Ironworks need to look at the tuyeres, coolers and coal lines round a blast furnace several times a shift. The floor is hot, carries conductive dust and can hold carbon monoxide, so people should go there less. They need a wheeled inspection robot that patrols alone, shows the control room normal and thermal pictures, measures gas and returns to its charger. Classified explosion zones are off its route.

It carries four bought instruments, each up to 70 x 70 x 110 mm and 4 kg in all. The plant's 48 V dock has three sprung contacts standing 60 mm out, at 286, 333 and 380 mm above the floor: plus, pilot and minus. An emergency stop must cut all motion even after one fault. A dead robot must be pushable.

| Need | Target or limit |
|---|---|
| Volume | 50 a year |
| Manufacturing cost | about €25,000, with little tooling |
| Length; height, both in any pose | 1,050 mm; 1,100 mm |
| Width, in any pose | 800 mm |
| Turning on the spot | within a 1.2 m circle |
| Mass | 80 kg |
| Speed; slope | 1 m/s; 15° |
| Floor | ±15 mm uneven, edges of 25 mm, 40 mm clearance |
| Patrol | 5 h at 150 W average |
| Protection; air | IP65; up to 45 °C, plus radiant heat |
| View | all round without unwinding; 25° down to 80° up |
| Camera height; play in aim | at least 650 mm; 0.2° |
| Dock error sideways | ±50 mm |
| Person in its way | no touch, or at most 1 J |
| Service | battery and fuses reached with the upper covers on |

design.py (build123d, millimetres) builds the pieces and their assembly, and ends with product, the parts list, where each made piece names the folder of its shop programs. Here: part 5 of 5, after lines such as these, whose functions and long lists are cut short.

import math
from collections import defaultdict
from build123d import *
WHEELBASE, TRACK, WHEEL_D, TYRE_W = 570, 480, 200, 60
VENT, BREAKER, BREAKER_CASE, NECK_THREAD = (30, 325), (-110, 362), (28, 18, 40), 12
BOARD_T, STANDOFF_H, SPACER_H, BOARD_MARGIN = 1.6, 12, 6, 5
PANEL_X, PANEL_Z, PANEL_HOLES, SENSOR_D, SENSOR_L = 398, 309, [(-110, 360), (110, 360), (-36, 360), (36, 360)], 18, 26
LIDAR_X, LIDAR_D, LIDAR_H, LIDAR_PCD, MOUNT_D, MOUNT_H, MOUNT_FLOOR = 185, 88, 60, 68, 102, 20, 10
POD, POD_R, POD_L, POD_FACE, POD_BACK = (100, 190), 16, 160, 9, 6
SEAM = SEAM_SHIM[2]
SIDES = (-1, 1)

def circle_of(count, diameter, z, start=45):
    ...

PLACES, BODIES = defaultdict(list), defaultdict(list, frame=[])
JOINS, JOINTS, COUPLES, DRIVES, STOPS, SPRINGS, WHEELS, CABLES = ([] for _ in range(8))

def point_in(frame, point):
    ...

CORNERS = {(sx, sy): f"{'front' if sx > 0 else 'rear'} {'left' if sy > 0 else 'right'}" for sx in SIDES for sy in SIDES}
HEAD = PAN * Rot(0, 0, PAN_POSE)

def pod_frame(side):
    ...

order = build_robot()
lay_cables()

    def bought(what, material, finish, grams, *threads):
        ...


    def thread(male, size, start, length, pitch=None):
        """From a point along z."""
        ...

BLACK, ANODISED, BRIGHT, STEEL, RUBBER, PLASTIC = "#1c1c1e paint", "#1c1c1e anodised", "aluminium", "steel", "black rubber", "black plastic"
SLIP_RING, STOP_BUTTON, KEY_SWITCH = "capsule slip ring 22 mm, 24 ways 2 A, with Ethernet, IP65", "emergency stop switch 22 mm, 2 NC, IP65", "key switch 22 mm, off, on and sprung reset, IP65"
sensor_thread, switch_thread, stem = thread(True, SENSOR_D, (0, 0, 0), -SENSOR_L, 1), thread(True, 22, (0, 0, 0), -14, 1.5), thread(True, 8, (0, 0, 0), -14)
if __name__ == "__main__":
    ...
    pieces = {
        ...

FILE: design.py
        "Lidar": bought("lidar 360 degrees, 16 lines, with protective field outputs, 24 V 8 W", BRIGHT, "#15151a plastic", 530, *(thread(False, 4, p, 9) for p in circle_of(3, LIDAR_PCD, 0, 0))),
        "Stop button": bought(STOP_BUTTON, "PA6", "#e0b020 plastic", 35, switch_thread),
        "Stop mushroom": bought(STOP_BUTTON, "PA6", "#d02020 plastic", 10),
        "Key switch": bought(KEY_SWITCH, "PA6", PLASTIC, 35, switch_thread),
        "Key": bought(KEY_SWITCH, "PA6", PLASTIC, 10),
        "Antenna": bought("stub antenna 2.4 / 5 GHz, M8 stem", "ABS", PLASTIC, 20, stem),
        "Status lamp": bought("LED signal lamp green 24 V 0.5 W, M8 stem", "PC", "#30e070 plastic", 12, stem),
        "Window": bought("toughened glass window 66 x 4", "glass", "clear", 34),
        "Germanium window": bought("germanium window 66 x 4", "glass", "#30303a plastic", 73),
        "Zoom camera": bought("zoom block camera 30x, Ethernet, 24 V 5 W", BRIGHT, BLACK, 350),
        "Flood lamp": bought("LED flood lamp 24 V 10 W", BRIGHT, BRIGHT, 160),
        "Thermal camera": bought("thermal camera 640 x 512, Ethernet, 24 V 3 W", BRIGHT, BLACK, 280),
        "Laser gas detector": bought("laser gas detector, Ethernet, 24 V 3 W", BRIGHT, BLACK, 400),
        "Spacer": bought("hexagon spacer M3 x 6, male and female", "brass C360", "brass", 1.2, thread(True, 3, (0, 0, 0), -6), thread(False, 3, (0, 0, SPACER_H), 1 - SPACER_H)),
        "Neck nut": bought("thin nut M12 x 1", "PA6", PLASTIC, 0.5, thread(False, NECK_THREAD, (0, 0, 0), 4, 1)),
        "Sensor nut": bought("thin nut M18 x 1", "PA6", PLASTIC, 1, thread(False, SENSOR_D, (0, 0, 0), 4, 1)),
        "Button nut": bought("thin nut M22 x 1.5", "PA6", PLASTIC, 1.5, thread(False, 22, (0, 0, 0), 5, 1.5)),
    }

    SPIN = round(math.degrees(math.atan2(WHEELBASE, TRACK)))

    def steer(angle):
        return {f"{name} steering": angle(*corner) for corner, name in CORNERS.items()}

    product = {
        "name": "Blast furnace inspection robot",
        "yearly": 50,
        "pieces": pieces,
        "bodies": dict(BODIES),
        # Welds are TIG, and tight all round on tub and battery box; the blind nuts, studs and standoffs there are clinched before welding and sealed by the coat.
        # The spring brackets have 4 mm fillet welds to post and rail; beads are not drawn
        # Machined flanges have flange sealant, and every thread without a lock nut has sealing threadlocker; neither is listed
        "joins": JOINS,
        "joints": JOINTS,
        "couples": COUPLES,
        # Pan and tilt: 0.2 N m at 1000 rpm x 1.25 x 80 x 0.35 = 7 N m; the worm, at 2.4 degrees, locks itself, and the teeth have 0.07 degrees of play.
        #   The flanks bear along 8 mm, with 135 MPa at 3 N m and 190 at 6, and are packed with polyglycol worm gear grease.
        "drives": DRIVES,
        # The steering's stop pins and the tilt's lie 5 degrees beyond the ranges that the controller uses.
        # Suspension: an edge up to 32 high lifts a front arm; a higher one drives it on its droop buffer. The kerb's 2.4 kN then put 3.9 kN on the buffer (8 MPa, a fifth of its height),
        #   82 MPa in the bracket (110 as welded) and 340 in the axle (750).
        "stops": STOPS,
        "springs": SPRINGS,
        "rolls": {"along": [1, 0, 0], "wheels": WHEELS},
        "tools": [{"on": f"Pod face-{k}", "at": point_in(HEAD * pod_frame(side), (0, 0, SEAM + POD_FACE)), "payload_kg": 2} for k, side in enumerate(SIDES, 1)],
        "carries": [{"on": ["Deck-1"], "newtons": 30}],
        # 48 V, 25 A: battery - its plug - breaker beside the nose, which isolates it and is reset from outside - back-up fuse and main contactor on the power board, which the key holds.
        # 48 V drives, 4 x 7.5 A fused: two stop contactors in series, the second bridged for precharge by a fused relay - four servo drives, a cable each. From each servo drive:
        #   wheel cable, 8 mm, screened: motor 3 x 0.75 mm2, brake 2 x 0.25, Hall sensors and encoder 9 x 0.14; rated for 360 degrees a metre, it twists 95 over 0.31 m;
        #   steering cable, 6 mm: motor 3 x 0.34 mm2, Hall sensors 5 x 0.14; angle cable, 4 mm: the absolute encoder.
        # 24 V, 5 A: converter - computer, router (which feeds the lidar), safety controller and motion board.
        # Motion board: CAN and 24 V to the servo drives' logic; to each axis board (stepper driver 1.5 A, encoder input) CAN, 24 V fused 2 A,
        #   and the steppers' own 24 V, fused 2 A, through two stop relays; CAN to the battery; the gas sensor's input; the status lamp's output. The microphone is on the computer.
        #   The 2 A fuses are electronic, and the motion board resets them on command, since no hand reaches them under the top.
        # Head: the slip ring carries the tilt board's cable and one Ethernet link from the router. The tilt board switches the flood lamp and feeds the Ethernet switch,
        #   which gives both cameras and the gas detector a link and 24 V each.
        # Stop: each of the safety controller's two outputs holds one stop contactor and one stop relay through a contact of the stop button, so that all ten drives lose power.
        #   The second also holds the precharge relay. All these coils have 33 V clamps, and the servo drives open their brake outputs as their supply goes.
        #   A stop latches; the key resets it, if the contactors' mirror contacts are closed. The safety edge, the lidar's field and the four ultrasonic sensors are inputs of the controller.
        #   The lidar sees what is over 0.4 m high; the ultrasonic sensors see down to 0.12 m, over the whole width, 0.51 m before the edge.
        #   Once the control room has acknowledged a stop by the edge, the robot may creep astern until the edge is free.
        #   The controller holds the robot to 1 m/s, and to 0.15 m/s near obstacles and whenever it reverses, crabs or spins.
        # Charging, 55 V 5 A: outer contacts - fuse - charge relay, whose coil the dock feeds by the middle contact - blocking diodes - battery. Off the dock all three are dead.
        #   The motion board reads the pilot's and the outer contacts' voltage; the battery's charge count says when to return, and its current that it is charging.
        # Cables are threaded with their contacts crimped on, and get their keyed plugs after. Those through the lid and to the nose have 300 mm of slack for taking these off; they are drawn taut
        "cables": CABLES,
        "order": order,
        "show": [{"move": {"roll": 500}, "seconds": 1.4},
                 {"move": {"pan": 100, "tilt": 45}, "seconds": 1.2},
                 {"light": True, "move": {"pan": 200, "tilt": -20}, "seconds": 1.2},
                 {"move": {**steer(lambda sx, sy: -sx * sy * SPIN), "pan": 360, "tilt": 0}, "seconds": 1},
                 {"move": steer(lambda sx, sy: 90), "seconds": 0.8},
                 {"move": steer(lambda sx, sy: 0), "seconds": 0.8}],
        "spec": {"grams": 60000,
                 "volts": 48, "watts": 150, "run_hours": 5, "ip": 65},
    }
